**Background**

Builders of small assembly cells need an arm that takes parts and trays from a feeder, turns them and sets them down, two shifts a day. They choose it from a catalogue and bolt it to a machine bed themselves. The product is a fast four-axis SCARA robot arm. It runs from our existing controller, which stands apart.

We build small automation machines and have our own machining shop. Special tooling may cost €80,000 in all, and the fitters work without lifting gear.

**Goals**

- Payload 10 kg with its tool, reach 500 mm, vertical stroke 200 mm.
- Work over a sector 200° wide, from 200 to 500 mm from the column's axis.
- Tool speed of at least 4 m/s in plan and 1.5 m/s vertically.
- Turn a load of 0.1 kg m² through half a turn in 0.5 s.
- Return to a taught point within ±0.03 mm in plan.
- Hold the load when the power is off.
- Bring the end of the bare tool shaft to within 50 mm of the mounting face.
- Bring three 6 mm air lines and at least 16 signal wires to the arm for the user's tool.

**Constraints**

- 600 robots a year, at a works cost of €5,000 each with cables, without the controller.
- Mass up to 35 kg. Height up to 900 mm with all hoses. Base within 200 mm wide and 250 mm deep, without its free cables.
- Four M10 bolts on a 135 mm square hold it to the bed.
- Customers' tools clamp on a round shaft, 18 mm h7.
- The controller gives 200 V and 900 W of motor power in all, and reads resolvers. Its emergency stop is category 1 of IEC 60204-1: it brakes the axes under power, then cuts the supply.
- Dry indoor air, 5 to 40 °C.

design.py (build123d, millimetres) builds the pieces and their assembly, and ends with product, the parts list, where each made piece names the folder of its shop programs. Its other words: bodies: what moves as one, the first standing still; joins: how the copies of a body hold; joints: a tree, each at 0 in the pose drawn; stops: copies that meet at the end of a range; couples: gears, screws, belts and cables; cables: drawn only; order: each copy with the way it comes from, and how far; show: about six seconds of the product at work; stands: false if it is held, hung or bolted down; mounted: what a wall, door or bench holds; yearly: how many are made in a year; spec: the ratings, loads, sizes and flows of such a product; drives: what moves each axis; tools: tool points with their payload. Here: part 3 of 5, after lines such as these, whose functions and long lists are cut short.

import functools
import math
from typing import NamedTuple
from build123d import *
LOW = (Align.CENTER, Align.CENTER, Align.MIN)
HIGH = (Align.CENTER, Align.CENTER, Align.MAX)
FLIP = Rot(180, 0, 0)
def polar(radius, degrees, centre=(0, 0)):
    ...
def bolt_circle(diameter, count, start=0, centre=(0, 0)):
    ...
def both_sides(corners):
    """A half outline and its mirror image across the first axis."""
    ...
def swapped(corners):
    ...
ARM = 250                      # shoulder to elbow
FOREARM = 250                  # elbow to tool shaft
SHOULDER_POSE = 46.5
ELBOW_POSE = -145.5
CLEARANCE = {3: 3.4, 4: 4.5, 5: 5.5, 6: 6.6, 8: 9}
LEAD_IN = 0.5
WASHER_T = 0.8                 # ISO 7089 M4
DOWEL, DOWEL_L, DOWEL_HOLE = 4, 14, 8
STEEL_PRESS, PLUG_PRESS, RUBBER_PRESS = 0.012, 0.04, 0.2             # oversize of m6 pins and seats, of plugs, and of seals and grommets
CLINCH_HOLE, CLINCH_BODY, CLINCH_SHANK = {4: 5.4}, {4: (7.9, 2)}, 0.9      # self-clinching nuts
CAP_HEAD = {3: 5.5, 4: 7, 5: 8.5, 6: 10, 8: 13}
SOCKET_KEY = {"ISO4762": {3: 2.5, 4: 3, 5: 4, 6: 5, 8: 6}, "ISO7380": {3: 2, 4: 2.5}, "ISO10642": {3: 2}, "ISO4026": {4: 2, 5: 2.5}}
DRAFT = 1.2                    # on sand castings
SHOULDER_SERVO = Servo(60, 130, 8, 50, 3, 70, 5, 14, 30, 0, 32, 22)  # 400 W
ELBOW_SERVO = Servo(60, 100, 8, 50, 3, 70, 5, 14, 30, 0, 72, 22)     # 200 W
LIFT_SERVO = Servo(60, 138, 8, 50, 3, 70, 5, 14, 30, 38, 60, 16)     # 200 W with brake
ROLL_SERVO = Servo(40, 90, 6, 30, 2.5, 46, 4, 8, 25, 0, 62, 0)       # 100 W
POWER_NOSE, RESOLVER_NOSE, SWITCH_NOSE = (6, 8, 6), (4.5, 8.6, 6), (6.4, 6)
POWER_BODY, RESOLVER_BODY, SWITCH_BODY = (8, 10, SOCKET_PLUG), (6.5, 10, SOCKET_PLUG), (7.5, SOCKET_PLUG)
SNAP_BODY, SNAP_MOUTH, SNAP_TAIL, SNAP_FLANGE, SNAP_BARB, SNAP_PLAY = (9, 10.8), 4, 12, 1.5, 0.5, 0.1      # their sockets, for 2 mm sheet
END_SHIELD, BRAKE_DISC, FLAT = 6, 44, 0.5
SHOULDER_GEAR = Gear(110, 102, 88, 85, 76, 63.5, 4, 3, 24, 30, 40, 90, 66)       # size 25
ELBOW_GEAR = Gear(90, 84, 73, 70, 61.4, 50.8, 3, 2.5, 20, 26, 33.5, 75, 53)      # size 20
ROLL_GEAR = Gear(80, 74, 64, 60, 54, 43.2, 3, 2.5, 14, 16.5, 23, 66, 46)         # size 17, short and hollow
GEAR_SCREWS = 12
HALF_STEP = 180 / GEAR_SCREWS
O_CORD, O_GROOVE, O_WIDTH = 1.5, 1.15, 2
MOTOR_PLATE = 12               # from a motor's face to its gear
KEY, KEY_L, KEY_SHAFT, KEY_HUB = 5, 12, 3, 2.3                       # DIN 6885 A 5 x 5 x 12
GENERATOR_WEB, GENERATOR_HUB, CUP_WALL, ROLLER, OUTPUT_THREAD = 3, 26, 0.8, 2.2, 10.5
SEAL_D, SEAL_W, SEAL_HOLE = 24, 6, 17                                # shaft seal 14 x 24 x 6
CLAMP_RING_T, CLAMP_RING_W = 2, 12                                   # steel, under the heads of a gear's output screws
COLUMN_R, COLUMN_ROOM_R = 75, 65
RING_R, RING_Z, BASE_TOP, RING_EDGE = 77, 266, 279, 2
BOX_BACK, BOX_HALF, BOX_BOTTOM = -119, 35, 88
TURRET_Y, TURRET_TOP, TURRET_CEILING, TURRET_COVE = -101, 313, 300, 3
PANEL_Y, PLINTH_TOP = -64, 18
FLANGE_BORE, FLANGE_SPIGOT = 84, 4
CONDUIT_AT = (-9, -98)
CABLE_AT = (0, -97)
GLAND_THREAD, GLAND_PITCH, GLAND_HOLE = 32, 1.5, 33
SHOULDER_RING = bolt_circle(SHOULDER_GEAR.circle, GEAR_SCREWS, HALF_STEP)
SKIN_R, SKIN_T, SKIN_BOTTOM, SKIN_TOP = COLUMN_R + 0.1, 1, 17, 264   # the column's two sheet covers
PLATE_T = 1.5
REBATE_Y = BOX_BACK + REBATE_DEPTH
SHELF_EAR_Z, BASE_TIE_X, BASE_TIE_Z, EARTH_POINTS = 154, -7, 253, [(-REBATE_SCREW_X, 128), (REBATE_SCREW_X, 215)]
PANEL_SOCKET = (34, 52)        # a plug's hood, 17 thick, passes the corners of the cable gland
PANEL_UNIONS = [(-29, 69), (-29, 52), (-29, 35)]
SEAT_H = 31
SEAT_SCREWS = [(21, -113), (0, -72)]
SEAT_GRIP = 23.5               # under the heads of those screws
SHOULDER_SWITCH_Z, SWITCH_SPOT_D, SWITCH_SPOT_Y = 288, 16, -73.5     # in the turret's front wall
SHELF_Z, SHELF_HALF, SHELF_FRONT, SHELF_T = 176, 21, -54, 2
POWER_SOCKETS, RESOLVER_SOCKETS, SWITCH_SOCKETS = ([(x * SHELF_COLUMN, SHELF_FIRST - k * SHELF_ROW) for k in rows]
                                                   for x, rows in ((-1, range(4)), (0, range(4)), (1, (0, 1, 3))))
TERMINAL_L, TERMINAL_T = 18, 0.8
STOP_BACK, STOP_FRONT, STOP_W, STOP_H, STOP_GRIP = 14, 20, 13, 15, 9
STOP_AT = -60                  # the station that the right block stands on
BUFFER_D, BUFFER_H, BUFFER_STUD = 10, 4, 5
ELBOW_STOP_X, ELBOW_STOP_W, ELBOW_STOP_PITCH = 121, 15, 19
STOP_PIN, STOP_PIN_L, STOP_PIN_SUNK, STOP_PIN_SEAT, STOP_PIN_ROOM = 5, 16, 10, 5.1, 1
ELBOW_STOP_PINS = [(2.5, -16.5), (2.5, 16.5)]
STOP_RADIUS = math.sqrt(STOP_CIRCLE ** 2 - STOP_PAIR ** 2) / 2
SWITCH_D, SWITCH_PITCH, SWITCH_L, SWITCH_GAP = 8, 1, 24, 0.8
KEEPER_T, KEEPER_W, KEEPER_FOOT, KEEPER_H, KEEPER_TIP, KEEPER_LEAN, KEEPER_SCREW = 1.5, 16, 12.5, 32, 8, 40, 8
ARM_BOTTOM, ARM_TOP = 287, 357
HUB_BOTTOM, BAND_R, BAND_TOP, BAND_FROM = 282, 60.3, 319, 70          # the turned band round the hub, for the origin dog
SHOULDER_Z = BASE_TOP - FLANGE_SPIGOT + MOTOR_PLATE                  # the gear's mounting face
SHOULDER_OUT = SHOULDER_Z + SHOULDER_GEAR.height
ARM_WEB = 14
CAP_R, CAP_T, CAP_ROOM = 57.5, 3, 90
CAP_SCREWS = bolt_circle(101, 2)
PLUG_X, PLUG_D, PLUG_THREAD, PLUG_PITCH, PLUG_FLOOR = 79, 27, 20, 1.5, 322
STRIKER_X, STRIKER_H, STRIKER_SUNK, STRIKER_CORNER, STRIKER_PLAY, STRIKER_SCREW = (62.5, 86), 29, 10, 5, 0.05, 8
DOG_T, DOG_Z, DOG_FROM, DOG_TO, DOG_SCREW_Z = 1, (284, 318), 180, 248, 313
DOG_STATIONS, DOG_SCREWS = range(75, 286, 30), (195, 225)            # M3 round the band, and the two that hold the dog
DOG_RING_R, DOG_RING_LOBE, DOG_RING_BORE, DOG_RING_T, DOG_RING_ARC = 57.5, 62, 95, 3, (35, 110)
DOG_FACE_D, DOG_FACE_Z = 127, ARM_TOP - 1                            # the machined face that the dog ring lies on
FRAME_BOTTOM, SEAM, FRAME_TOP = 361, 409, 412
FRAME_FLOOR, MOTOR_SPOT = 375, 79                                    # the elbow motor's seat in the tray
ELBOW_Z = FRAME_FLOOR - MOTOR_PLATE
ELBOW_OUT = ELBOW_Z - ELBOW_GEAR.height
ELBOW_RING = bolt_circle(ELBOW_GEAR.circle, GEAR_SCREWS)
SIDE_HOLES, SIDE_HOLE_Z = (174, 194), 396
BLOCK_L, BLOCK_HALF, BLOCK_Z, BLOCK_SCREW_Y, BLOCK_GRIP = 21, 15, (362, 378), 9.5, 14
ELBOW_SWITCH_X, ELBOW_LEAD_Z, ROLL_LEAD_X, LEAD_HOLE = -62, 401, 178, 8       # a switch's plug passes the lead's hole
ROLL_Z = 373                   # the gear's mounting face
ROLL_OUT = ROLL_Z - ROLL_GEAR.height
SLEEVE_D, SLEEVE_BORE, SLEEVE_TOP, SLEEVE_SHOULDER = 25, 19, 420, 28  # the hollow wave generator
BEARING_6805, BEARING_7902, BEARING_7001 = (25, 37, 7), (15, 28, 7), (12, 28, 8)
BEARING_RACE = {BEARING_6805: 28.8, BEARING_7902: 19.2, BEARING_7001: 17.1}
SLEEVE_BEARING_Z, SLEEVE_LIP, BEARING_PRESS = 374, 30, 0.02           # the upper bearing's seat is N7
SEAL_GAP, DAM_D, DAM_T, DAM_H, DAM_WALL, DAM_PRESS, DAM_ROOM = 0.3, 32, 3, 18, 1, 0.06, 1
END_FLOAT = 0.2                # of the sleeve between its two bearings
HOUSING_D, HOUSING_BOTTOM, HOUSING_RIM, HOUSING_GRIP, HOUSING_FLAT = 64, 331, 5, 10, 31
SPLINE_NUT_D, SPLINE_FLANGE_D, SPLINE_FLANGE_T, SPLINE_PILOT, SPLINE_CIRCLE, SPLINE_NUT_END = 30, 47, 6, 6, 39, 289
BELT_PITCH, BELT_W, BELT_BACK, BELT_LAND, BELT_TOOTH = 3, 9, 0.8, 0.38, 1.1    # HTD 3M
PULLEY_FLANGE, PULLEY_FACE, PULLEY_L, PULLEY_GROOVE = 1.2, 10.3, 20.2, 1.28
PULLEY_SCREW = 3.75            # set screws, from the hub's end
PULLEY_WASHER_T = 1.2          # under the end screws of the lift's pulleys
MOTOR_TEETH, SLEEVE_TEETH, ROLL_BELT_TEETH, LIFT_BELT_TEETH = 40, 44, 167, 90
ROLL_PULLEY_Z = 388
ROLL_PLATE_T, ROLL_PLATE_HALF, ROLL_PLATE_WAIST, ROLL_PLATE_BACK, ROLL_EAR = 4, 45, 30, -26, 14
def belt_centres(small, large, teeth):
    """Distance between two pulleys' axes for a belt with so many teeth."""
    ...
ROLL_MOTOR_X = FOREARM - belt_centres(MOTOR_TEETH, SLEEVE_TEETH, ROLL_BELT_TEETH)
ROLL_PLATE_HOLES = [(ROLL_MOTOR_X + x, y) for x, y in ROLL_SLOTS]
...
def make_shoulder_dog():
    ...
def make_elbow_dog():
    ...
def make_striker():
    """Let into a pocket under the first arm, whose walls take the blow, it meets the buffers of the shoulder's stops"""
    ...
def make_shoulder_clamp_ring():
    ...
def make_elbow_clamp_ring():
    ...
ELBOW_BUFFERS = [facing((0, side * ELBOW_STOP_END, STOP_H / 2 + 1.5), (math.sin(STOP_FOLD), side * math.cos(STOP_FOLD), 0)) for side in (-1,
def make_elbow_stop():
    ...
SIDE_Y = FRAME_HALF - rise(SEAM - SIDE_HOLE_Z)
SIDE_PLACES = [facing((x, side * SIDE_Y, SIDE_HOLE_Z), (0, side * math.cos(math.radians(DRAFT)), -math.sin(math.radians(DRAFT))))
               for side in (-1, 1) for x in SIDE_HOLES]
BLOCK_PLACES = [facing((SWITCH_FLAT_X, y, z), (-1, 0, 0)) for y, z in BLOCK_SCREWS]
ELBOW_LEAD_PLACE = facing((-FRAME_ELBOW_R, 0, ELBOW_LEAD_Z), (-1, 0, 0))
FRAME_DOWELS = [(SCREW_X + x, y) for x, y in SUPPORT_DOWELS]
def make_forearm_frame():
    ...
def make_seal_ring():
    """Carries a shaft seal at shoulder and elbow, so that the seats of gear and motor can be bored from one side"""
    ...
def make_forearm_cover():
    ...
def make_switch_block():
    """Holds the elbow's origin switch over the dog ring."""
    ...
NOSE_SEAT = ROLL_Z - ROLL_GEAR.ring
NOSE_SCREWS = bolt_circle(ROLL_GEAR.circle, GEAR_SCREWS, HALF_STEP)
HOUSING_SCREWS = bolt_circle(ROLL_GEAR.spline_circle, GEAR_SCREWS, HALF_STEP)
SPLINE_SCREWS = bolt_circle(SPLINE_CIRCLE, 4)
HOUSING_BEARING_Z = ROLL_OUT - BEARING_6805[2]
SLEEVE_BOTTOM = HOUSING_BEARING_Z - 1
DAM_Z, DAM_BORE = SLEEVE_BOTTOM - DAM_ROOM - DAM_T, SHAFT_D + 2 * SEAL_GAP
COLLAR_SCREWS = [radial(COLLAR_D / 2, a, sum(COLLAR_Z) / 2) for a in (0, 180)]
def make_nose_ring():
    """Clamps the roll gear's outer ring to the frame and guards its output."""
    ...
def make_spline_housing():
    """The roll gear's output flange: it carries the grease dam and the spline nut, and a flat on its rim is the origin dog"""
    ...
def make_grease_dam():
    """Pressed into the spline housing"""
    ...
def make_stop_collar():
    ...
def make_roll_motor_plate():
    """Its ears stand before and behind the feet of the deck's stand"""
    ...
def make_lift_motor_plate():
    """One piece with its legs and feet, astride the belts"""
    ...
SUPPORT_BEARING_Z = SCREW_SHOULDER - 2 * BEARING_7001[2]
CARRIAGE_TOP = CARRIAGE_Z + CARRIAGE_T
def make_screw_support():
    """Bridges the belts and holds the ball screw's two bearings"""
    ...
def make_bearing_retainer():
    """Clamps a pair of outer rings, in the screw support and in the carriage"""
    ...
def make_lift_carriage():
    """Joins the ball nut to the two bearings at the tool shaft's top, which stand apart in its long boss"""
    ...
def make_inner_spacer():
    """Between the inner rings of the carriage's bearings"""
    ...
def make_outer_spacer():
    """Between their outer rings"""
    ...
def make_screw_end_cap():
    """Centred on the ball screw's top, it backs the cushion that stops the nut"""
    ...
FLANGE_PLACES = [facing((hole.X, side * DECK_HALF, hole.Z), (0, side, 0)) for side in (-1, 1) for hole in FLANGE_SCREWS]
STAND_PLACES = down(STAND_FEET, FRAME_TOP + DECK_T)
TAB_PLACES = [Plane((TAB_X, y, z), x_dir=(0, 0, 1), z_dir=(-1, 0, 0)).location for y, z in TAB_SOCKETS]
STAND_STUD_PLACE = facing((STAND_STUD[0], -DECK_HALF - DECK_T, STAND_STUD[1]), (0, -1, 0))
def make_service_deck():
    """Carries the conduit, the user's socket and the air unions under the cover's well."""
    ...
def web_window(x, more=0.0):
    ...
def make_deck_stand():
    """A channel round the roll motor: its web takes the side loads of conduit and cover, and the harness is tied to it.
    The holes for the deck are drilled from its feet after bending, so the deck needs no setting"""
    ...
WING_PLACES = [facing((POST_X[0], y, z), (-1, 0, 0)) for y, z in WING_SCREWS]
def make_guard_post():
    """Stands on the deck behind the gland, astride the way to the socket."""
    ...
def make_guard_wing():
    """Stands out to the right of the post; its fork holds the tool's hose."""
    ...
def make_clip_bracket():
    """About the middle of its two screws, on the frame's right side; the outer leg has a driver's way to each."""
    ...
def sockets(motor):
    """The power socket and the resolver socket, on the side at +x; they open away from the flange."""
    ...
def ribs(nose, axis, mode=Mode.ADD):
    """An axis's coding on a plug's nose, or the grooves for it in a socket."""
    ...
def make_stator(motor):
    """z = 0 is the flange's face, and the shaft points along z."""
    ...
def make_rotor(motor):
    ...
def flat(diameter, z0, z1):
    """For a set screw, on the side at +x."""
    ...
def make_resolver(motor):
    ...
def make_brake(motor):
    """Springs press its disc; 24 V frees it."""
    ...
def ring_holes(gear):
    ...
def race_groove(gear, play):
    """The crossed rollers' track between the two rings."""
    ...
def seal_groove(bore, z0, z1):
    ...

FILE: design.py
def make_flexspline(gear):
    """z = 0 is the gear's mounting face, and the output looks along z."""
    rim, race, cup, top = gear.outside / 2 - 0.01, gear.race / 2, gear.teeth_d / 2, gear.height - 2
    with BuildPart() as flexspline:
        revolve(section([(rim, 0), (rim, gear.flange), (race, gear.flange), (race, 1.6), (cup, 1.6), (cup, top), (cup - CUP_WALL, top),
                         (cup - CUP_WALL, 1.6 - CUP_WALL), (race, 1.6 - CUP_WALL), (race, 0)]), Axis.Z)
        seal_groove(gear.seal_in, 0, O_GROOVE)
        drilled(down(ring_holes(gear), gear.flange), CLEARANCE[gear.screw], gear.flange)
    return flexspline.part


def make_outer_ring(gear):
    rim, race = gear.outside / 2 - 0.01, gear.race / 2
    with BuildPart() as ring:
        revolve(section([(rim, gear.ring), (rim, gear.flange), (race, gear.flange), *race_groove(gear, 0), (race, gear.ring)]), Axis.Z)
        drilled(down(ring_holes(gear), gear.ring), CLEARANCE[gear.screw], gear.ring)
    return ring.part


def output_holes(gear):
    return bolt_circle(gear.spline_circle, GEAR_SCREWS)


def make_inner_ring(gear):
    """With its rollers; the output's screws go through the circular spline into it."""
    bore, race = gear.teeth_d / 2 + 1, gear.race / 2 - 0.05
    with BuildPart() as ring:
        revolve(section([(bore, gear.spline_z), (bore, gear.flange + 0.5), (race, gear.flange + 0.5), *race_groove(gear, -0.05), (race, gear.spline_z)]), Axis.Z)
        tapped(down(output_holes(gear), gear.spline_z), gear.screw, OUTPUT_THREAD)
    return ring.part


def make_circular_spline(gear):
    with BuildPart() as spline:
        rod(gear.spline - 0.02, gear.spline_z, gear.height)
        rod(gear.teeth_d + 0.1, gear.spline_z, gear.height, Mode.SUBTRACT)
        seal_groove(gear.seal_out, gear.height - O_GROOVE, gear.height)
        drilled(down(output_holes(gear), gear.height), CLEARANCE[gear.screw], gear.height)
    return spline.part


def cam(gear):
    """The wave generator's cam with its flexible bearing."""
    rod(gear.teeth_d - 2 * CUP_WALL - 0.1, gear.spline_z - 1, gear.height - 2)


GENERATOR_SEAT = SHOULDER_SERVO.shaft_l - MOTOR_PLATE

def make_wave_generator(gear):
    """Its web lies on the end of the motor's shaft."""
    shaft = SHOULDER_SERVO.shaft
    with BuildPart() as generator:
        cam(gear)
        rod(GENERATOR_HUB, 2, gear.spline_z)
        rod(GENERATOR_HUB - 4, GENERATOR_SEAT + GENERATOR_WEB, gear.height, Mode.SUBTRACT)
        rod(CLEARANCE[5], 0, gear.height, Mode.SUBTRACT)
        bored(up([(0, 0)], 2), shaft + 0.02, GENERATOR_SEAT - 2)
        extrude(oblong(0, shaft / 2 + KEY_HUB, -KEY / 2, KEY / 2), amount=GENERATOR_SEAT, mode=Mode.SUBTRACT)
    return generator.part


def make_hollow_generator():
    """The roll gear's input: a sleeve round the tool shaft, with ground lands for two bearings, the pulley's seat, and room for the dam's pipe."""
    top, bottom = ROLL_Z - SLEEVE_TOP, ROLL_Z - SLEEVE_BOTTOM
    with BuildPart() as generator:
        rod(SLEEVE_D, top, bottom)
        rod(SLEEVE_D + STEEL_PRESS, ROLL_GEAR.height, bottom)
        chamfer(at_height(generator, top) + at_height(generator, bottom), LEAD_IN)
        rod(SLEEVE_SHOULDER, ROLL_Z - SLEEVE_BEARING_Z + END_FLOAT, ROLL_GEAR.height)
        cam(ROLL_GEAR)
        rod(SLEEVE_BORE, top, bottom, Mode.SUBTRACT)
        rod(DAM_BORE + 2 * (DAM_WALL + SEAL_GAP), ROLL_Z - DAM_Z - DAM_H - DAM_ROOM, bottom, Mode.SUBTRACT)
        flat(SLEEVE_D, top, top + 2 * PULLEY_SCREW)
    return generator.part


# ================================================================ Bought: screw, spline, belts and bearings
SCREW_THREAD_Z, SCREW_BOTTOM = LIFT_PULLEY_Z + PULLEY_L, LIFT_PULLEY_Z + PULLEY_DRAW
SCREW_KEY_AT = Pos(SCREW_END / 2 - SCREW_KEY_SHAFT, 0, LIFT_PULLEY_Z + 11) * Rot(0, 90, 0)
SCREW_END_THREAD, SCREW_TOP_THREAD = 10, 12


def make_ball_screw():
    """Its pulley is keyed, and drawn against the end of the locknut's thread."""
    with BuildPart() as screw:
        rod(SCREW_D, SCREW_SHOULDER, SCREW_TOP)
        rod(BEARING_7001[0], SCREW_THREAD_Z, SCREW_SHOULDER)
        rod(SCREW_END, SCREW_BOTTOM, SCREW_THREAD_Z)
        chamfer(at_height(screw, SCREW_TOP) + at_height(screw, SCREW_BOTTOM), LEAD_IN)
        with BuildSketch(Plane(SCREW_KEY_AT)):
            SlotOverall(KEY_L, SCREW_KEY)
        extrude(amount=SCREW_KEY, mode=Mode.SUBTRACT)
        tapped(up([(0, 0)], SCREW_BOTTOM), 4, SCREW_END_THREAD)
        tapped([Pos(0, 0, SCREW_TOP)], END_CAP_SCREW, SCREW_TOP_THREAD)
    return screw.part


def make_ball_nut():
    with BuildPart() as nut:
        rod(BALL_FLANGE_D, BALL_NUT_Z, CARRIAGE_Z)
        with Locations((0, 0, BALL_NUT_Z)):
            Box(BALL_FLANGE_W, BALL_FLANGE_D, BALL_FLANGE_T, align=LOW, mode=Mode.INTERSECT)
        rod(BALL_NUT_D - 0.02, CARRIAGE_Z, BALL_NUT_Z + BALL_NUT_L)
        chamfer(at_height(nut, BALL_NUT_Z + BALL_NUT_L), LEAD_IN)
        rod(SCREW_D, BALL_NUT_Z, BALL_NUT_Z + BALL_NUT_L, Mode.SUBTRACT)
        drilled(down(BALL_NUT_SCREWS, CARRIAGE_Z), 5, BALL_FLANGE_T)
    return nut.part


TRACKS = [polar(SHAFT_D / 2 + 0.5, a) for a in (90, 270)]


def make_spline_shaft():
    """Hollow, to keep it light; the tip is plain, 18 h7."""
    with BuildPart() as shaft:
        rod(SHAFT_D - 0.02, SHAFT_TIP, JOURNAL_Z)
        rod(BEARING_7902[0], JOURNAL_Z, SHAFT_TOP)
        chamfer(at_height(shaft, SHAFT_TIP) + at_height(shaft, SHAFT_TOP), LEAD_IN)
        rod(SHAFT_BORE, SHAFT_TIP, SHAFT_TOP, Mode.SUBTRACT)
        with Locations(*TRACKS):
            rod(2 * GROOVE_R, COLLAR_Z[1], JOURNAL_Z, Mode.SUBTRACT)
        revolve(oblong(SHAFT_D / 2 - 0.6, SHAFT_D, *TOOL_GROOVE, plane=Plane.XZ), Axis.Z, mode=Mode.SUBTRACT)
        drilled(COLLAR_SCREWS, COLLAR_SCREW + 0.2, (COLLAR_D - SHAFT_D) / 2 + DIMPLE)
    return shaft.part


def make_spline_nut():
    """Its four rows of balls run in the shaft's tracks."""
    top = HOUSING_BOTTOM + SPLINE_PILOT
    with BuildPart() as nut:
        rod(SPLINE_NUT_D - 0.02, SPLINE_NUT_END, top)
        chamfer(at_height(nut, SPLINE_NUT_END) + at_height(nut, top), LEAD_IN)
        rod(SPLINE_FLANGE_D, HOUSING_BOTTOM - SPLINE_FLANGE_T, HOUSING_BOTTOM)
        rod(SHAFT_D + 0.06, SPLINE_NUT_END, top, Mode.SUBTRACT)
        with Locations(*TRACKS):
            rod(2 * GROOVE_R - 0.06, SPLINE_NUT_END + 3, top - 3)
        drilled(down(SPLINE_SCREWS, HOUSING_BOTTOM), CLEARANCE[4], SPLINE_FLANGE_T)
    return nut.part


def pitch_radius(teeth):
    return teeth * BELT_PITCH / math.tau


def pulley_hub(bore):
    return max(28, bore + 11)


def make_pulley(teeth, bore, length=PULLEY_L, keyway=None, set_screws=True):
    """Bored through; z = 0 is the outer flange, and the hub is on top. A keyway (width, depth) and one set screw lie toward +x, the other toward +y."""
    tip = pitch_radius(teeth) - BELT_LAND
    with BuildPart() as pulley:
        with BuildSketch(level(PULLEY_FLANGE)):
            Circle(tip)
            with PolarLocations(tip, teeth):
                Polygon((0.3, 1.25), (-PULLEY_GROOVE, 0.6), (-PULLEY_GROOVE, -0.6), (0.3, -1.25), align=None, mode=Mode.SUBTRACT)
        extrude(amount=PULLEY_FACE)
        for z in (0, PULLEY_FLANGE + PULLEY_FACE):
            rod(2 * round(tip + 2), z, z + PULLEY_FLANGE)
        rod(pulley_hub(bore), PULLEY_FLANGE, length)
        rod(bore + 0.02, 0, length, Mode.SUBTRACT)
        if keyway:
            extrude(oblong(0, bore / 2 + keyway[1], -keyway[0] / 2, keyway[0] / 2), amount=length, mode=Mode.SUBTRACT)
        if set_screws:
            drilled([radial(pulley_hub(bore) / 2, a, length - PULLEY_SCREW) for a in (0, 90)], 4, pulley_hub(bore) / 2 - 3)
    return pulley.part


class Belt(NamedTuple):
    """Round a motor's pulley at the origin and a driven one on the x axis."""
    small: int
    large: int
    teeth: int

    def lie(self):
        centres = belt_centres(*self)
        slant = math.asin((pitch_radius(self.small) - pitch_radius(self.large)) / centres)
        return pitch_radius(self.small), pitch_radius(self.large), centres, slant, centres * math.cos(slant)

    def point(self, s, out):
        """So far along the pitch line, clockwise from the top of the motor's pulley, and so far outside it."""
        r1, r2, centres, slant, run = self.lie()
        wrap = r2 * (math.pi - 2 * slant)
        if s < run:
            return (r1 + out) * math.sin(slant) + s * math.cos(slant), (r1 + out) * math.cos(slant) - s * math.sin(slant)
        if s < run + wrap:
            return polar(r2 + out, 90 - math.degrees(slant + (s - run) / r2), (centres, 0))
        if s < 2 * run + wrap:
            x, y = self.point(2 * run + wrap - s - 1e-9, out)
            return x, -y
        return polar(r1 + out, math.degrees(slant - (s - 2 * run - wrap) / r1) - 90)

    def turns(self):
        """How far each pulley is turned, so that its grooves take the teeth."""
        r1, r2, _, slant, run = self.lie()
        return (90 + math.degrees(BELT_PITCH / 2 / r1 - slant)) % (360 / self.small), (90 - math.degrees(slant + (BELT_PITCH / 2 - run) / r2)) % (360 / self.large)


ROLL_BELT, LIFT_BELT = Belt(MOTOR_TEETH, SLEEVE_TEETH, ROLL_BELT_TEETH), Belt(MOTOR_TEETH, MOTOR_TEETH, LIFT_BELT_TEETH)


def make_belt(belt):
    r1, r2, centres, _, run = belt.lie()
    tooth = [(-1, -BELT_LAND), (-0.5, -BELT_LAND - BELT_TOOTH), (0.5, -BELT_LAND - BELT_TOOTH), (1, -BELT_LAND)]
    (x1, y1), (x2, y2) = belt.point(0, BELT_BACK), belt.point(run, BELT_BACK)
    with BuildPart() as loop:
        with BuildSketch():
            with BuildLine():
                Line((x1, y1), (x2, y2))
                ThreePointArc((x2, y2), (centres + r2 + BELT_BACK, 0), (x2, -y2))
                Line((x2, -y2), (x1, -y1))
                ThreePointArc((x1, -y1), (-r1 - BELT_BACK, 0), (x1, y1))
            make_face()
            Polygon(*[belt.point((k + 0.5) * BELT_PITCH + s, out) for k in range(belt.teeth) for s, out in tooth][::-1], align=None, mode=Mode.SUBTRACT)
        extrude(amount=BELT_W / 2, both=True)
    return loop.part


def make_ring(bore, outside, height):
    """Washers, cushions and the rings of bearings."""
    with BuildPart() as ring:
        rod(outside, 0, height)
        rod(bore, 0, height, Mode.SUBTRACT)
    return ring.part


def make_bearing_inner(bearing):
    return make_ring(bearing[0], BEARING_RACE[bearing], bearing[2])


def make_bearing_outer(bearing):
    return make_ring(BEARING_RACE[bearing] + 0.5, *bearing[1:])


def make_locknut(thread):
    """Slotted, with a narrow face for the inner ring."""
    with BuildPart() as nut:
        rod(thread + 8, 1, LOCKNUT_H)
        rod(thread + 4, 0, 1)
        rod(thread, 0, LOCKNUT_H, Mode.SUBTRACT)
        with PolarLocations(thread / 2 + 4, 4):
            Box(3, 3, 2 * LOCKNUT_H, mode=Mode.SUBTRACT)
    return nut.part


def make_shaft_seal():
    r, rim = SHOULDER_SERVO.shaft / 2, (SEAL_D + RUBBER_PRESS) / 2
    with BuildPart() as seal:
        revolve(section([(r + 1.3, 0), (rim - 0.3, 0), (rim, 0.6), (rim, SEAL_W), (rim - 1.3, SEAL_W), (rim - 1.3, 1.7), (r + 1.8, 1.7),
                         (r + 2.2, SEAL_W - 0.5), (r + 1.3, SEAL_W - 0.5), (r, SEAL_W - 1.7), (r + 1.2, 1.7)]), Axis.Z)
    return seal.part


def make_o_ring(bore):
    with BuildPart() as ring:
        Torus((bore + O_CORD) / 2, O_CORD / 2)
    return ring.part


def make_key(size):
    with BuildPart() as key:
        with BuildSketch():
            SlotOverall(KEY_L, size)
        extrude(amount=size)
        chamfer(at_height(key, 0) + at_height(key, size), 0.3)
    return key.part


def make_shaft_cushion():
    with BuildPart() as cushion:
        bore, height = SHAFT_D / 2 + 0.1, SPLINE_NUT_END - COLLAR_Z[1]
        revolve(section([(bore, 0), (COLLAR_D / 2, 0), (SPLINE_NUT_D / 2 - 0.5, height / 2), (SPLINE_NUT_D / 2 - 0.5, height), (bore, height)]), Axis.Z)
    return cushion.part


def make_cover_pad():
    """A D-shaped strip along x; the cover's rim slides over its round back."""
    with BuildPart() as pad:
        extrude(outline([(-PAD_W / 2, 0), (PAD_W / 2, 0), (PAD_W / 2, PAD_T, PAD_T - 1), (-PAD_W / 2, PAD_T, PAD_T - 1)], Plane.YZ), amount=PAD_L / 2, both=True)
    return pad.part


def make_buffer():
    with BuildPart() as buffer:
        rod(BUFFER_D, 0, BUFFER_H)
        fillet(at_height(buffer, BUFFER_H), 1)
        rod(3, 1 - BUFFER_STUD, 0)
    return buffer.part


# ================================================================ Bought: fittings and connectors
def make_switch(thread, length):
    """An inductive switch; it senses at z = 0 and its lead leaves at the other end."""
    with BuildPart() as switch:
        rod(thread, -length, 0)
        chamfer(at_height(switch, 0), 0.3)
    return switch.part


def make_gland(neck=0, ways=()):
    """For 25 mm conduit, or with an insert whose ways grip the robot cables; z = 0 is the face that it is screwed against."""
    body, collar, top = GLAND_AF / 2 - 0.5, CONDUIT_D / 2 + 2, GLAND_H + neck
    low, high = (z + neck for z in GLAND_NUT)
    with BuildPart() as gland:
        hexagon(GLAND_AF, low, high)
        revolve(section([(0, low), (body, low), (body + 6, low + 3), (body + 6, high - 4), (body, high), (0, high)]), Axis.Z, mode=Mode.INTERSECT)
        revolve(section([(0, -GLAND_THREAD_L), (GLAND_THREAD / 2, -GLAND_THREAD_L), (GLAND_THREAD / 2, 0), (body, 0), (body, 5), (body - 1.5, 5), (body - 1.5, high),
                         (body, high), (collar, high + 6), (collar, top, 1), (0, top)]), Axis.Z)
        rod(GLAND_BORE, -GLAND_THREAD_L, top - CONDUIT_GRIP, Mode.SUBTRACT)
        drilled(down(ways or [(0, 0)], top), ROBOT_CABLE if ways else CONDUIT_D + 0.2, CONDUIT_GRIP)
    return gland.part


def make_nut(thread, flats, height):
    with BuildPart() as nut:
        hexagon(flats, 0, height)
        rod(thread, 0, height, Mode.SUBTRACT)
    return nut.part


def make_air_union():
    """A bulkhead union with a push-in collet at each end."""
    with BuildPart() as union:
        hexagon(UNION_AF, 0, 4)
        rod(12, 4, UNION_H - 3)
        rod(8, UNION_H - 3, UNION_H - 1.5)
        rod(11, UNION_H - 1.5, UNION_H)
        rod(UNION_THREAD, -UNION_IN, 0)
        rod(4, -UNION_IN, UNION_H, Mode.SUBTRACT)
        drilled([Pos(0, 0, UNION_H), Pos(0, 0, -UNION_IN) * FLIP], TUBE, TUBE_IN)
    return union.part


def make_air_plug():
    with BuildPart() as plug:
        rod(TUBE + PLUG_PRESS, -TUBE_IN, 2)
        rod(9, 2, 9)
        rod(14, 9, 13)
        fillet(at_height(plug, 13), 1)
        drilled([Pos(0, 0, 13)], 6, 8)
    return plug.part


def make_user_socket():
    with BuildPart() as socket:
        extrude(oblong(-6.25, 6.25, -26.5, 26.5, 1), amount=DSUB_FLANGE)
        extrude(outline(both_sides([(-4, 19.3, 2), (4, 17.9, 2)])), amount=7)
        extrude(oblong(-DSUB_SHELL[1] / 2, DSUB_SHELL[1] / 2, -DSUB_SHELL[0] / 2, DSUB_SHELL[0] / 2, 2), amount=-DSUB_BACK)
        drilled(down(socket_screws(0, 0), DSUB_FLANGE), 3.2, DSUB_FLANGE)
        drilled(down([(x, 2.77 * k) for x, row in ((-1.4, range(-6, 7)), (1.4, [k + 0.5 for k in range(-6, 6)])) for k in row], 7), 1.2, 4)
    return socket.part


def make_jack_screw():
    with BuildPart() as screw:
        hexagon(5, 0, 5)
        rod(3, -JACK_THREAD, 0)
        drilled([Pos(0, 0, 5)], 2.5, 4)
    return screw.part


def make_socket(nose, axis):
    """Snaps into a 2 mm sheet from behind; z = 0 is the sheet's face on the plug's side"""
    (width, length), x = SNAP_BODY, SNAP_BODY[0] / 2
    with BuildPart() as socket:
        extrude(oblong(-x, x, -length / 2, length / 2, plane=level(-SNAP_TAIL)), amount=SNAP_TAIL + SNAP_MOUTH)
        with Locations((0, 0, -SHELF_T)):
            Box(width + 2 * SNAP_FLANGE, length, SNAP_FLANGE, align=HIGH)
        extrude(outline(swapped(both_sides([(0, x + SNAP_BARB), (0.5, x + SNAP_BARB), (SNAP_MOUTH - 1, x)])), Plane.XZ), amount=length / 6, both=True)
        with Locations((0, 0, SNAP_MOUTH)):
            if nose == SWITCH_NOSE:
                rod(nose[0], -nose[1], 0, Mode.SUBTRACT)
            else:
                Box(*nose, align=HIGH, mode=Mode.SUBTRACT)
            ribs(nose, axis, Mode.SUBTRACT)
    return socket.part


def make_switch_plug(axis):
    with BuildPart() as plug:
        rod(SWITCH_BODY[0], 0, SWITCH_BODY[1])
        chamfer(at_height(plug, SWITCH_BODY[1]), 1)
        rod(SWITCH_NOSE[0] + PLUG_PRESS, -SWITCH_NOSE[1], 0)
        ribs(SWITCH_NOSE, axis)
    return plug.part


def make_plug(nose, body, axis=None):
    """Its nose lies under z = 0, and its lead leaves the far end of its body."""
    with BuildPart() as plug:
        Box(*body, align=LOW)
        chamfer(plug.edges().filter_by(Axis.Z), 1)
        Box(nose[0] + PLUG_PRESS, nose[1] + PLUG_PRESS, nose[2], align=HIGH)
        if axis is not None:
            ribs(nose, axis)
    return plug.part


def make_ring_terminal():
    with BuildPart() as terminal:
        rod(8.5, 0, TERMINAL_T)
        extrude(oblong(0, 8, -1.7, 1.7), amount=TERMINAL_T)
        with Locations(facing((7, 0, 2), (1, 0, 0))):
            rod(4, 0, TERMINAL_L - 7)
        rod(4.3, 0, TERMINAL_T, Mode.SUBTRACT)
    return terminal.part


def make_cable_tie():
    """Round the three robot cables, which run along z."""
    with BuildPart() as tie:
        with BuildSketch():
            SlotCenterToCenter(2 * CABLE_PITCH, ROBOT_CABLE + 2 * TIE_T)
            with Locations((CABLE_PITCH, (ROBOT_CABLE + TIE_HEAD[1]) / 2)):
                Rectangle(*TIE_HEAD)
            SlotCenterToCenter(2 * CABLE_PITCH, ROBOT_CABLE, mode=Mode.SUBTRACT)
        extrude(amount=TIE_W / 2, both=True)
    return tie.part


def make_harness_tie():
    """Round the harness's sleeve, which runs along z, and round the bridge at +x that it is tied to"""
    with BuildPart() as tie:
        with BuildSketch():
            for more, mode in ((WIDE_TIE_T, Mode.ADD), (0, Mode.SUBTRACT)):
                Circle(WRAP_R + more, mode=mode)
                add(oblong(0, WRAP_R + DECK_T + more, -WRAP_R - more, WRAP_R + more), mode=mode)
            add(oblong(-WIDE_TIE_HEAD[0] / 2, WIDE_TIE_HEAD[0] / 2, WRAP_R, WRAP_R + WIDE_TIE_HEAD[1]))
        extrude(amount=WIDE_TIE_W / 2, both=True)
    return tie.part


def make_harness_sleeve():
    """Slit, it goes round the harness and keeps the tie and the steel off the jackets"""
    with BuildPart() as sleeve:
        rod(2 * WRAP_R, -WRAP_L / 2, WRAP_L / 2)
        rod(BUNDLE_D, -WRAP_L / 2, WRAP_L / 2, Mode.SUBTRACT)
    return sleeve.part


def make_edge_strip():
    """A U section, pushed on all round the window in the stand's web"""
    with BuildPart() as strip:
        extrude(web_window(WEB_X), amount=DECK_T)
        for x in (WEB_X - EDGE_T, WEB_X + DECK_T):
            extrude(web_window(x, EDGE_LIP), amount=EDGE_T)
        extrude(web_window(WEB_X - EDGE_T, -EDGE_T), amount=DECK_T + 2 * EDGE_T, mode=Mode.SUBTRACT)
    return strip.part


def make_grommet():
    """Slit, it goes round a switch's lead once the plug is through the hole; z = 0 is under its collar."""
    with BuildPart() as grommet:
        rod(LEAD_HOLE + 2, 0, 0.8)
        rod(LEAD_HOLE + RUBBER_PRESS, -9, 0)
        rod(SWITCH_LEAD + 0.6, -9, 0.8, Mode.SUBTRACT)
    return grommet.part


def make_arm_plug():
    with BuildPart() as plug:
        rod(PLUG_D, 0, 2)
        chamfer(at_height(plug, 2), 0.8)
        rod(PLUG_THREAD, -9, 0)
        with Locations((0, 0, 2)):
            Box(18, 2, 1.5, align=HIGH, mode=Mode.SUBTRACT)
    return plug.part


def make_hose_clip():
    """Its foot lies on z = 0, and its jaws are above and below the hose."""
    centre = CLIP_L - CLIP_BORE / 2 - 4
    with BuildPart() as clip:
        side = [(0, CLIP_H / 2 - 3), (centre, CLIP_BORE / 2 + 4, 8), (CLIP_L, CLIP_BORE / 2 + 2),
                (CLIP_L, CLIP_BORE / 2 - 0.5), (CLIP_L - 6, CLIP_BORE / 2 - 2.5), (centre, 0)]
        extrude(outline(swapped(both_sides(side)), Plane.YZ), amount=CLIP_W / 2, both=True)
        extrude(oblong(-CLIP_FOOT / 2, CLIP_FOOT / 2, -CLIP_H / 2, CLIP_H / 2, 2), amount=3)
        drilled([facing((CLIP_W / 2, 0, centre), (1, 0, 0))], CLIP_BORE, CLIP_W)
        counterbored([Pos(0, 0, CLIP_L)], 4, CLIP_L, CLIP_WEB)
    return clip.part


# ================================================================ Bought: fasteners
def make_screw(standard, size, length):
    """ISO 4762 cap, ISO 7380 button, ISO 10642 countersunk or ISO 4026 set screw."""
    r, key = size / 2, SOCKET_KEY[standard][size]
    head = {"ISO4762": [(r, 0), (CAP_HEAD[size] / 2, 0), (CAP_HEAD[size] / 2, 0.9 * size), (CAP_HEAD[size] / 2 - 0.1 * size, size), (0, size)],
            "ISO7380": [(r, 0), (0.95 * size, 0), (0.95 * size, 0.3 * size, 0.2 * size), (0.4 * size, 0.55 * size), (0, 0.55 * size)],
            "ISO10642": [(r, -0.62 * size), (1.12 * size, 0), (0, 0)],
            "ISO4026": [(r, 0), (0, 0)]}[standard]
    with BuildPart() as screw:
        revolve(section([(0, -length), (0.78 * r, -length), (r, 0.12 * size - length), *head]), Axis.Z)
        hexagon(key, head[-1][1] - 0.45 * size, head[-1][1], Mode.SUBTRACT)
    return screw.part


def make_clinch_nut(size):
    body, height = CLINCH_BODY[size]
    with BuildPart() as nut:
        rod(body, 0, height)
        rod(CLINCH_HOLE[size] + STEEL_PRESS, -CLINCH_SHANK, 0)
        rod(size, -CLINCH_SHANK, height, Mode.SUBTRACT)
    return nut.part


def make_pin(diameter, length):
    with BuildPart() as pin:
        rod(diameter + STEEL_PRESS, 0, length)
        chamfer(at_height(pin, length), 0.4)
    return pin.part


# ================================================================ Where everything stands
def spun(degrees):
    return Rot(0, 0, degrees)


def lifted(z):
    return Pos(0, 0, z)


def on(frame, places, z=0.0):
    """Places in a frame, each moved along its own axis by z."""
    return [frame * place * lifted(z) for place in places]


FLOOR = Pos(0, 0, 0)
UPPER = spun(90 + SHOULDER_POSE)
LOWER = UPPER * Pos(ARM, 0) * spun(ELBOW_POSE)
NOSE = LOWER * Pos(FOREARM, 0)
HUB = NOSE * spun(180)
LIFT = LOWER * Pos(SCREW_X, 0)
ON_DECK = LOWER * DECK.location
BACK, PANEL = across(BOX_BACK).location, across(PANEL_Y).location
SEAT = lifted(TURRET_TOP)

SHOULDER_MOTOR = lifted(BASE_TOP - FLANGE_SPIGOT) * spun(-90)
SHOULDER_FIXED, SHOULDER_TURNING, SHOULDER_INPUT = lifted(SHOULDER_Z) * spun(HALF_STEP), UPPER * lifted(SHOULDER_Z), SHOULDER_MOTOR * lifted(MOTOR_PLATE)
ELBOW_MOTOR = LOWER * lifted(FRAME_FLOOR) * FLIP
ELBOW_FIXED, ELBOW_TURNING = ELBOW_MOTOR * lifted(MOTOR_PLATE), UPPER * Pos(ARM, 0, ELBOW_Z) * spun(HALF_STEP) * FLIP
ROLL_FIXED = NOSE * lifted(ROLL_Z) * spun(HALF_STEP) * FLIP
ROLL_PLATE, LIFT_PLATE = LOWER * Pos(ROLL_MOTOR_X, 0, FRAME_TOP), LOWER * Pos(LIFT_MOTOR_X, 0, FRAME_TOP)
ROLL_MOTOR, LIFT_MOTOR = ROLL_PLATE * lifted(ROLL_PLATE_T) * spun(90) * FLIP, LIFT_PLATE * lifted(LIFT_PLATE_H) * spun(180) * FLIP
ROLL_PULLEY = LOWER * Pos(ROLL_MOTOR_X, 0, ROLL_PULLEY_Z) * spun(ROLL_BELT.turns()[0])
SLEEVE_PULLEY = NOSE * lifted(ROLL_PULLEY_Z) * spun(ROLL_BELT.turns()[1])
LIFT_PULLEY = LOWER * Pos(LIFT_MOTOR_X, 0, LIFT_PULLEY_Z) * spun(LIFT_BELT.turns()[0])
SCREW = LIFT * spun(LIFT_BELT.turns()[1] - 45)
SCREW_PULLEY, END_CAP = SCREW * lifted(LIFT_PULLEY_Z), SCREW * lifted(END_CAP_Z)
ROLL_ROTOR = ROLL_PULLEY * lifted(FRAME_TOP + ROLL_PLATE_T - ROLL_PULLEY_Z) * FLIP
LIFT_ROTOR = LIFT_PULLEY * lifted(FRAME_TOP + LIFT_PLATE_H - LIFT_PULLEY_Z) * FLIP
BELT_MIDDLE = PULLEY_FLANGE + PULLEY_FACE / 2
SLEEVE_PULLEY_L = SLEEVE_TOP - ROLL_PULLEY_Z

KEYS = [rotor * Pos(motor.shaft / 2 - KEY_SHAFT, 0, motor.key) * Rot(0, 90, 0)
        for rotor, motor in ((SHOULDER_MOTOR, SHOULDER_SERVO), (ELBOW_MOTOR, ELBOW_SERVO), (LIFT_ROTOR, LIFT_SERVO))]
GENERATOR_WASHERS = [gear * lifted(GENERATOR_SEAT + GENERATOR_WEB) for gear in (SHOULDER_INPUT, ELBOW_FIXED)]
SEAL_RINGS = [lifted(SHOULDER_Z) * FLIP, LOWER * lifted(ELBOW_Z)]
CLAMP_RINGS = [UPPER * lifted(SHOULDER_OUT + ARM_WEB), UPPER * Pos(ARM, 0, ELBOW_OUT - ARM_WEB) * spun(HALF_STEP) * FLIP]
SLEEVE_BEARINGS = [NOSE * lifted(z) for z in (SLEEVE_BEARING_Z, HOUSING_BEARING_Z)]
SCREW_BEARINGS = [LIFT * lifted(SUPPORT_BEARING_Z + k * BEARING_7001[2]) for k in range(2)]
SHAFT_BEARINGS = [NOSE * lifted(JOURNAL_Z + k * BEARING_SPAN) for k in range(2)]
SPACERS = SHAFT_BEARINGS[0] * lifted(BEARING_7902[2])
DOWELS = on(LOWER, down(FRAME_DOWELS, FRAME_TOP), -DOWEL_L / 2)
RETAINERS = [LIFT * lifted(SUPPORT_TOP + RETAINER_GAP), NOSE * lifted(CARRIAGE_TOP + RETAINER_GAP)]
SCREW_CUSHIONS = [RETAINERS[0] * lifted(RETAINER_T), END_CAP * lifted(-CUSHION_H)]
COVER_PADS = [LIFT * Plane((0, side * SUPPORT_HALF, PAD_Z), x_dir=(1, 0, 0), z_dir=(0, side, 0)).location for side in (-1, 1)]
SHOULDER_STOPS = [Pos(*polar(STOP_RADIUS, a), BASE_TOP) * spun(a + side * 90) for a, side in ((STOP_AT, 1), (180 - STOP_AT, -1))]
ELBOW_STOP = UPPER * Pos(ELBOW_STOP_X, 0, ARM_TOP)
STOP_PINS = on(FLOOR, SHOULDER_STOPS + on(ELBOW_STOP, down(ELBOW_STOP_PINS, 0)), -STOP_PIN_SUNK)
BUFFERS = [stop * STOP_BUFFER for stop in SHOULDER_STOPS] + on(ELBOW_STOP, ELBOW_BUFFERS)
COLUMN_COVERS = [FLOOR, lifted(SKIN_BOTTOM + SKIN_TOP) * Rot(0, 180, 0)]
BRACKET = LOWER * Pos(BRACKET_X, -SIDE_Y, SIDE_HOLE_Z) * Rot(DRAFT, 0, 0) * Pos(0, -WASHER_T)
BRACKET_WASHERS = on(LOWER, SIDE_PLACES[:len(SIDE_HOLES)])           # they keep the bracket off the cover's rim
CLIP = BRACKET * across(-BRACKET_OUT).location
BASE_GLAND, DECK_GLAND, CABLE_GLAND = SEAT * Pos(*CONDUIT_AT, SEAT_H), ON_DECK * Pos(DECK_GLAND_X, 0), Pos(*CABLE_AT, BOX_BOTTOM) * spun(90) * FLIP
KEEPER = BASE_GLAND * Pos(KEEPER_X, 0)
UNIONS = on(PANEL, down(PANEL_UNIONS, PLATE_T)) + on(ON_DECK, down(DECK_UNIONS, 0))
UNION_NUTS = on(PANEL, up(PANEL_UNIONS, 0)) + on(ON_DECK, up(DECK_UNIONS, -DECK_T))
USER_SOCKETS = [PANEL * Pos(*PANEL_SOCKET, PLATE_T), ON_DECK * Pos(DECK_SOCKET_X, 0)]
JACK_SCREWS = [place for socket in USER_SOCKETS for place in on(socket, down(socket_screws(0, 0), DSUB_FLANGE))]

MOTOR_PLUGS, RESOLVER_PLUGS = (list(places) for places in zip(*[on(frame, sockets(motor)) for frame, motor in (
    (SHOULDER_MOTOR, SHOULDER_SERVO), (ELBOW_MOTOR, ELBOW_SERVO), (LIFT_MOTOR, LIFT_SERVO), (ROLL_MOTOR, ROLL_SERVO))]))
SHELF_POWER, SHELF_RESOLVERS, SHELF_SWITCHES = (down(points, SHELF_Z) for points in (POWER_SOCKETS, RESOLVER_SOCKETS, SWITCH_SOCKETS))
TAB_SWITCHES = on(LOWER, TAB_PLACES)
SWITCHES_AT = {0: [SHELF_SWITCHES[0]], 1: [SHELF_SWITCHES[1], TAB_SWITCHES[0]], 3: [SHELF_SWITCHES[2], TAB_SWITCHES[1]]}      # by axis
STUD = LOWER * STAND_STUD_PLACE * FLIP
EARTH_TERMINALS = [*[Plane((x, REBATE_Y, z), x_dir=(-x, 0, 0), z_dir=(0, -1, 0)).location for x, z in EARTH_POINTS],
                   LOWER * Plane((STAND_STUD[0], -DECK_HALF, STAND_STUD[1]), x_dir=(0, 0, 1), z_dir=(0, 1, 0)).location]
HARNESS_TIES = [Pos(BASE_TIE_X, REBATE_Y + WRAP_R, BASE_TIE_Z) * spun(-90), LOWER * Pos(WEB_X - WRAP_R, 0, STAND_TIE_Z)]
JACK_NUTS = on(PANEL, up(socket_screws(*PANEL_SOCKET), 0)) + on(ON_DECK, up(socket_screws(DECK_SOCKET_X, 0), -DECK_T))
CLINCH_NUTS = [*[ON_DECK * place * lifted(-DECK_T) * FLIP for place in FLANGE_PLACES + down(COVER_SCREWS, 0)], CLIP * lifted(-BRACKET_T) * FLIP]
GROMMETS = on(LOWER, [ELBOW_LEAD_PLACE, *up([(ROLL_LEAD_X, 0)], FRAME_BOTTOM)])
SHOULDER_SWITCH = facing((0, -BAND_R - DOG_T - SWITCH_GAP, SHOULDER_SWITCH_Z), (0, 1, 0))
ELBOW_SWITCH = LOWER * Pos(ELBOW_SWITCH_X, 0, DOG_FACE_Z + DOG_RING_T + SWITCH_GAP) * FLIP
ROLL_SWITCH = NOSE * radial(HOUSING_D / 2 + 0.6, 180, ROLL_SWITCH_Z) * FLIP
SWITCH_NUTS = [SWITCH_SPOT, LOWER * Pos(ELBOW_SWITCH_X, 0, BLOCK_Z[1])]
RUN_POINTS = [Vector(x, y, z + CABLE_Z) for x, y, z in CABLE_RUN]
RUN_WAYS = [(b - a).normalized() for a, b in zip(RUN_POINTS, RUN_POINTS[1:])]
LAST_WAY = RUN_WAYS[-1]
TIES = [Plane(RUN_POINTS[k], x_dir=Vector(0, 0, 1).cross(RUN_WAYS[k - 1] + RUN_WAYS[k]), z_dir=RUN_WAYS[k - 1] + RUN_WAYS[k]).location for k in TIED_AT]
CONTROLLER_PLUGS = [Plane(Vector(CABLE_RUN[-1]) + LAST_WAY * reach + LAST_WAY.cross(Vector(0, 0, 1)) * 45 * k + Vector(0, 0, CONTROLLER_PLUG_T / 2),
                          x_dir=LAST_WAY.cross(Vector(0, 0, 1)), z_dir=-LAST_WAY).location for k, reach in ((-1, 135), (0, 110), (1, 135))]


def motor_screws(frame, motor):
    return on(frame, up(bolt_circle(motor.circle, 4, 45), -motor.flange))


def pulley_screws(frame, bore, length=PULLEY_L, proud=-FLAT):
    """One bears on the flat, or on a key that stands so proud; one on the shaft."""
    return on(frame, [radial(tip, a, length - PULLEY_SCREW) for tip, a in ((bore / 2 + proud, 0), (bore / 2, 90))], 5)


# Screws in the drives, on the stops and on all that turns take medium threadlocker; M3 get 2 N m and M4 4.5 N m in the gears, crosswise.
# There each has at least 2.6 diameters of thread in a casting, or 2 in steel, and steel under its head.
# The two cover screws have a nylon patch instead and get 0.5 N m, which the ABS bears.
CAP, BUTTON, SUNK, GRUB = "ISO4762", "ISO7380", "ISO10642", "ISO4026"
SCREWS = {
    "Shoulder motor screw": (CAP, 5, 14, motor_screws(SHOULDER_MOTOR, SHOULDER_SERVO)),
    "Shoulder gear screw": (CAP, 4, 45, down(SHOULDER_RING, SHOULDER_Z + SHOULDER_GEAR.ring)),
    "Shoulder output screw": (CAP, 4, 35, on(CLAMP_RINGS[0], down(output_holes(SHOULDER_GEAR), CLAMP_RING_T))),
    "Generator screw": (CAP, 5, 12, on(FLOOR, GENERATOR_WASHERS, 1)),
    "Shoulder stop screw": (CAP, 5, 20, [place for stop in SHOULDER_STOPS for place in on(stop, down(STOP_SCREWS, STOP_GRIP))]),
    "Column cover screw": (BUTTON, 4, 6, on(FLOOR, SKIN_PLACES, SKIN_R + SKIN_T - COLUMN_R)),
    "Back plate screw": (BUTTON, 4, 8, on(FLOOR, BACK_PLACES[:-1], PLATE_T)),
    "Earth screw": (CAP, 4, 8, on(FLOOR, BACK_PLACES[-1:], PLATE_T + WASHER_T)),
    "Panel screw": (BUTTON, 4, 8, on(FLOOR, PANEL_PLACES, PLATE_T)),
    "Shelf screw": (BUTTON, 4, 8, on(FLOOR, SHELF_PLACES + TIE_PLACES, SHELF_T)),
    "Terminal screw": (BUTTON, 4, 8, on(FLOOR, EARTH_PLACES, TERMINAL_T)),
    "Seat screw": (CAP, 4, 30, on(SEAT, down(SEAT_SCREWS, SEAT_GRIP))),
    "Keeper screw": (CAP, 3, 6, [KEEPER * Pos(KEEPER_SCREW, 0, KEEPER_T)]),
    "Cap screw": (SUNK, 3, 8, on(UPPER, down(CAP_SCREWS, ARM_TOP + CAP_T))),
    "Shoulder dog screw": (BUTTON, 3, 5, on(UPPER, [DOG_PLACES[DOG_STATIONS.index(a)] for a in DOG_SCREWS], DOG_T)),
    "Elbow dog screw": (SUNK, 3, 8, on(UPPER, down(ARM_DOG_SCREWS, DOG_FACE_Z + DOG_RING_T))),
    "Striker screw": (CAP, STRIKER_SCREW, 25, [UPPER * Pos(PLUG_X, 0, PLUG_FLOOR)]),
    "Elbow stop screw": (CAP, 5, 20, on(UPPER, down(ELBOW_STOP_SCREWS, ARM_TOP + STOP_GRIP))),
    "Elbow output screw": (CAP, 3, 30, on(CLAMP_RINGS[1], down(output_holes(ELBOW_GEAR), CLAMP_RING_T))),
    "Elbow motor screw": (CAP, 5, 14, motor_screws(ELBOW_MOTOR, ELBOW_SERVO)),
    "Elbow gear screw": (CAP, 3, 30, on(LOWER, up(ELBOW_RING, ELBOW_Z - ELBOW_GEAR.ring))),
    "Switch block screw": (CAP, 3, 20, on(LOWER, BLOCK_PLACES, BLOCK_GRIP)),
    "Nose ring screw": (CAP, 3, 25, on(NOSE, up(NOSE_SCREWS, NOSE_SEAT - NOSE_RING_GRIP))),
    "Blanking screw": (GRUB, 4, 5, on(NOSE, down(NOSE_SPARES[:1], NOSE_RING_Z[1]))),
    "Housing screw": (CAP, 3, 25, on(HUB, up(HOUSING_SCREWS, ROLL_OUT - HOUSING_GRIP))),
    "Spline nut screw": (CAP, 4, 12, on(HUB, up(SPLINE_SCREWS, HOUSING_BOTTOM - SPLINE_FLANGE_T))),
    "Collar screw": (GRUB, COLLAR_SCREW, 6, on(HUB, COLLAR_SCREWS)),
    "Roll motor screw": (CAP, 4, 10, motor_screws(ROLL_MOTOR, ROLL_SERVO)),
    "Roll plate screw": (CAP, 4, 12, on(LOWER, down(ROLL_PLATE_HOLES, FRAME_TOP + ROLL_PLATE_T))),
    "Roll pulley screw": (GRUB, 4, 5, pulley_screws(ROLL_PULLEY, ROLL_SERVO.shaft)),
    "Sleeve pulley screw": (GRUB, 4, 5, pulley_screws(SLEEVE_PULLEY, SLEEVE_D, SLEEVE_PULLEY_L)),
    "Lift motor screw": (CAP, 5, 14, motor_screws(LIFT_MOTOR, LIFT_SERVO)),
    "Lift plate screw": (CAP, 5, 20, on(LOWER, down(LIFT_PLATE_HOLES, FRAME_TOP + LIFT_PLATE_FOOT + 1))),
    "Lift pulley screw": (CAP, 5, 10, [LIFT_PULLEY * FLIP * lifted(PULLEY_WASHER_T)]),
    "Lift set screw": (GRUB, 4, 5, pulley_screws(LIFT_PULLEY, LIFT_SERVO.shaft, proud=KEY - KEY_SHAFT)),
    "Screw pulley screw": (CAP, 4, 10, [SCREW_PULLEY * FLIP * lifted(PULLEY_WASHER_T)]),
    "End cap screw": (CAP, END_CAP_SCREW, 16, [END_CAP * lifted(END_CAP_T)]),
    "Support screw": (CAP, 5, 30, on(LIFT, down(SUPPORT_SCREWS, SUPPORT_FOOT))),
    "Support retainer screw": (SUNK, 3, 10, on(RETAINERS[0], down(RETAINER_SCREWS, RETAINER_T))),
    "Carriage retainer screw": (SUNK, 3, 10, on(RETAINERS[1], down(RETAINER_SCREWS, RETAINER_T))),
    "Ball nut screw": (CAP, 5, 25, on(LIFT, down(BALL_NUT_SCREWS, CARRIAGE_TOP))),
    "Stand screw": (CAP, 4, 10, on(LOWER, STAND_PLACES)),
    "Deck screw": (BUTTON, 4, 6, on(ON_DECK, FLANGE_PLACES, DECK_T)),
    "Post screw": (CAP, 4, 10, on(ON_DECK, up(POST_FEET, -DECK_T))),
    "Wing screw": (CAP, 4, 10, on(ON_DECK, WING_PLACES, WING_T)),
    "Cover screw": (BUTTON, 4, 8, on(ON_DECK, down(COVER_SCREWS, WELL_WALL + WASHER_T))),
    "Bracket screw": (CAP, 4, 10, on(FLOOR, BRACKET_WASHERS, WASHER_T + BRACKET_T)),
    "Clip screw": (CAP, 4, 10, [CLIP * lifted(CLIP_WEB)]),
}
WASHERS = on(FLOOR, SCREWS["Earth screw"][-1] + SCREWS["Cover screw"][-1], -WASHER_T) + BRACKET_WASHERS


def screws(name):
    *kind, places = SCREWS[name]
    screw = make_screw(*kind)
    return [place * screw for place in places]


def o_ring(gear_place, bore, z):
    return gear_place * lifted(z) * make_o_ring(bore)


def motor_plugs(axis):
    """At the motor and on the shelf."""
    plug = make_plug(POWER_NOSE, POWER_BODY, axis)
    return [place * plug for place in (MOTOR_PLUGS[axis], SHELF_POWER[axis] * lifted(SNAP_MOUTH))]


def resolver_plugs(axis):
    """At the motor and on the shelf."""
    plug = make_plug(RESOLVER_NOSE, RESOLVER_BODY, axis)
    return [place * plug for place in (RESOLVER_PLUGS[axis], SHELF_RESOLVERS[axis] * lifted(SNAP_MOUTH))]


if __name__ == "__main__":
    column_cover, stop, retainer = make_column_cover(), make_shoulder_stop(), make_bearing_retainer()
    union, air_plug, user_socket = make_air_union(), make_air_plug(), make_user_socket()
    seal, key, buffer, switch = make_shaft_seal(), make_key(KEY), make_buffer(), make_switch(SWITCH_D, SWITCH_L)
    seal_in = O_GROOVE - O_CORD / 2
    assembly = Compound(children=[
        FLOOR * make_base(),  # Base-1
        *[place * column_cover for place in COLUMN_COVERS],  # Column cover
        BACK * make_back_plate(),  # Back plate-1
        PANEL * make_service_panel(),  # Service panel-1
        FLOOR * make_connector_shelf(),  # Connector shelf-1
        FLOOR * make_harness_bracket(),  # Harness bracket-1
        SEAT * make_gland_seat(),  # Gland seat-1
        KEEPER * make_gland_keeper(),  # Gland keeper-1
        SHOULDER_MOTOR * make_motor_flange(),  # Motor flange-1
        *[place * stop for place in SHOULDER_STOPS],  # Shoulder stop
        UPPER * make_first_arm(),  # First arm-1
        UPPER * lifted(ARM_TOP) * make_shoulder_cap(),  # Shoulder cap-1
        UPPER * make_shoulder_dog(),  # Shoulder dog-1
        UPPER * Pos(ARM, 0, DOG_FACE_Z) * make_elbow_dog(),  # Elbow dog-1
        UPPER * lifted(STRIKER_SEAT - STRIKER_H) * make_striker(),  # Striker-1
        CLAMP_RINGS[0] * make_shoulder_clamp_ring(),  # Shoulder clamp ring-1
        CLAMP_RINGS[1] * make_elbow_clamp_ring(),  # Elbow clamp ring-1
        ELBOW_STOP * make_elbow_stop(),  # Elbow stop-1
        LOWER * make_forearm_frame(),  # Forearm frame-1
        *[place * make_seal_ring() for place in SEAL_RINGS],  # Seal ring
        LOWER * make_forearm_cover(),  # Forearm cover-1
        LOWER * make_switch_block(),  # Switch block-1
        NOSE * make_nose_ring(),  # Nose ring-1
        HUB * make_spline_housing(),  # Spline housing-1
        HUB * lifted(DAM_Z) * make_grease_dam(),  # Grease dam-1
        HUB * make_stop_collar(),  # Stop collar-1
        ROLL_PLATE * make_roll_motor_plate(),  # Roll motor plate-1
        LIFT_PLATE * make_lift_motor_plate(),  # Lift motor plate-1
        LIFT * make_screw_support(),  # Screw support-1
        *[place * retainer for place in RETAINERS],  # Bearing retainer
        LIFT * make_lift_carriage(),  # Lift carriage-1
        SPACERS * make_inner_spacer(),  # Inner spacer-1
        SPACERS * make_outer_spacer(),  # Outer spacer-1
        END_CAP * make_screw_end_cap(),  # Screw end cap-1
        ON_DECK * make_service_deck(),  # Service deck-1
        LOWER * make_deck_stand(),  # Deck stand-1
        ON_DECK * make_guard_post(),  # Guard post-1
        ON_DECK * make_guard_wing(),  # Guard wing-1
        BRACKET * make_clip_bracket(),  # Clip bracket-1

        SHOULDER_MOTOR * make_stator(SHOULDER_SERVO),  # Shoulder stator-1
        SHOULDER_MOTOR * make_rotor(SHOULDER_SERVO),  # Shoulder rotor-1
        SHOULDER_MOTOR * make_resolver(SHOULDER_SERVO),  # Shoulder resolver-1
        SHOULDER_FIXED * make_flexspline(SHOULDER_GEAR),  # Shoulder flexspline-1
        SHOULDER_FIXED * make_outer_ring(SHOULDER_GEAR),  # Shoulder bearing outer ring-1
        SHOULDER_TURNING * make_inner_ring(SHOULDER_GEAR),  # Shoulder bearing inner ring-1
        SHOULDER_TURNING * make_circular_spline(SHOULDER_GEAR),  # Shoulder circular spline-1
        SHOULDER_INPUT * make_wave_generator(SHOULDER_GEAR),  # Shoulder wave generator-1
        o_ring(SHOULDER_FIXED, SHOULDER_GEAR.seal_in, seal_in),  # Shoulder input O-ring-1
        o_ring(SHOULDER_TURNING, SHOULDER_GEAR.seal_out, SHOULDER_GEAR.height - seal_in),  # Shoulder output O-ring-1
        ELBOW_MOTOR * make_stator(ELBOW_SERVO),  # Elbow stator-1
        ELBOW_MOTOR * make_rotor(ELBOW_SERVO),  # Elbow rotor-1
        ELBOW_MOTOR * make_resolver(ELBOW_SERVO),  # Elbow resolver-1
        ELBOW_FIXED * make_flexspline(ELBOW_GEAR),  # Elbow flexspline-1
        ELBOW_FIXED * make_outer_ring(ELBOW_GEAR),  # Elbow bearing outer ring-1
        ELBOW_TURNING * make_inner_ring(ELBOW_GEAR),  # Elbow bearing inner ring-1
        ELBOW_TURNING * make_circular_spline(ELBOW_GEAR),  # Elbow circular spline-1
        ELBOW_FIXED * make_wave_generator(ELBOW_GEAR),  # Elbow wave generator-1
        o_ring(ELBOW_FIXED, ELBOW_GEAR.seal_in, seal_in),  # Elbow input O-ring-1
        o_ring(ELBOW_TURNING, ELBOW_GEAR.seal_out, ELBOW_GEAR.height - seal_in),  # Elbow output O-ring-1
        *[gear * lifted(-SEAL_W) * seal for gear in (SHOULDER_INPUT, ELBOW_FIXED)],  # Shaft seal
        *[place * key for place in KEYS],  # Key
        *[place * make_ring(5.3, 15, 1) for place in GENERATOR_WASHERS],  # Generator washer

        LIFT_MOTOR * make_stator(LIFT_SERVO),  # Lift stator-1
        LIFT_ROTOR * make_rotor(LIFT_SERVO),  # Lift rotor-1
        LIFT_MOTOR * make_brake(LIFT_SERVO),  # Lift brake-1
        LIFT_MOTOR * make_resolver(LIFT_SERVO),  # Lift resolver-1
        LIFT_PULLEY * make_pulley(MOTOR_TEETH, LIFT_SERVO.shaft, keyway=(KEY, KEY_HUB)),  # Lift motor pulley-1
        LIFT_PULLEY * FLIP * make_ring(5.3, 20, PULLEY_WASHER_T),  # Lift pulley washer-1
        SCREW_PULLEY * make_pulley(MOTOR_TEETH, SCREW_END, keyway=(SCREW_KEY, SCREW_KEY_HUB), set_screws=False),  # Screw pulley-1
        SCREW * SCREW_KEY_AT * make_key(SCREW_KEY),  # Screw key-1
        SCREW_PULLEY * FLIP * make_ring(4.3, 16, PULLEY_WASHER_T),  # Screw pulley washer-1
        LOWER * Pos(LIFT_MOTOR_X, 0, LIFT_PULLEY_Z + BELT_MIDDLE) * make_belt(LIFT_BELT),  # Lift belt-1
        SCREW * make_ball_screw(),  # Ball screw-1
        LIFT * make_ball_nut(),  # Ball nut-1
        *[place * make_bearing_inner(BEARING_7001) for place in SCREW_BEARINGS],  # Screw bearing inner ring
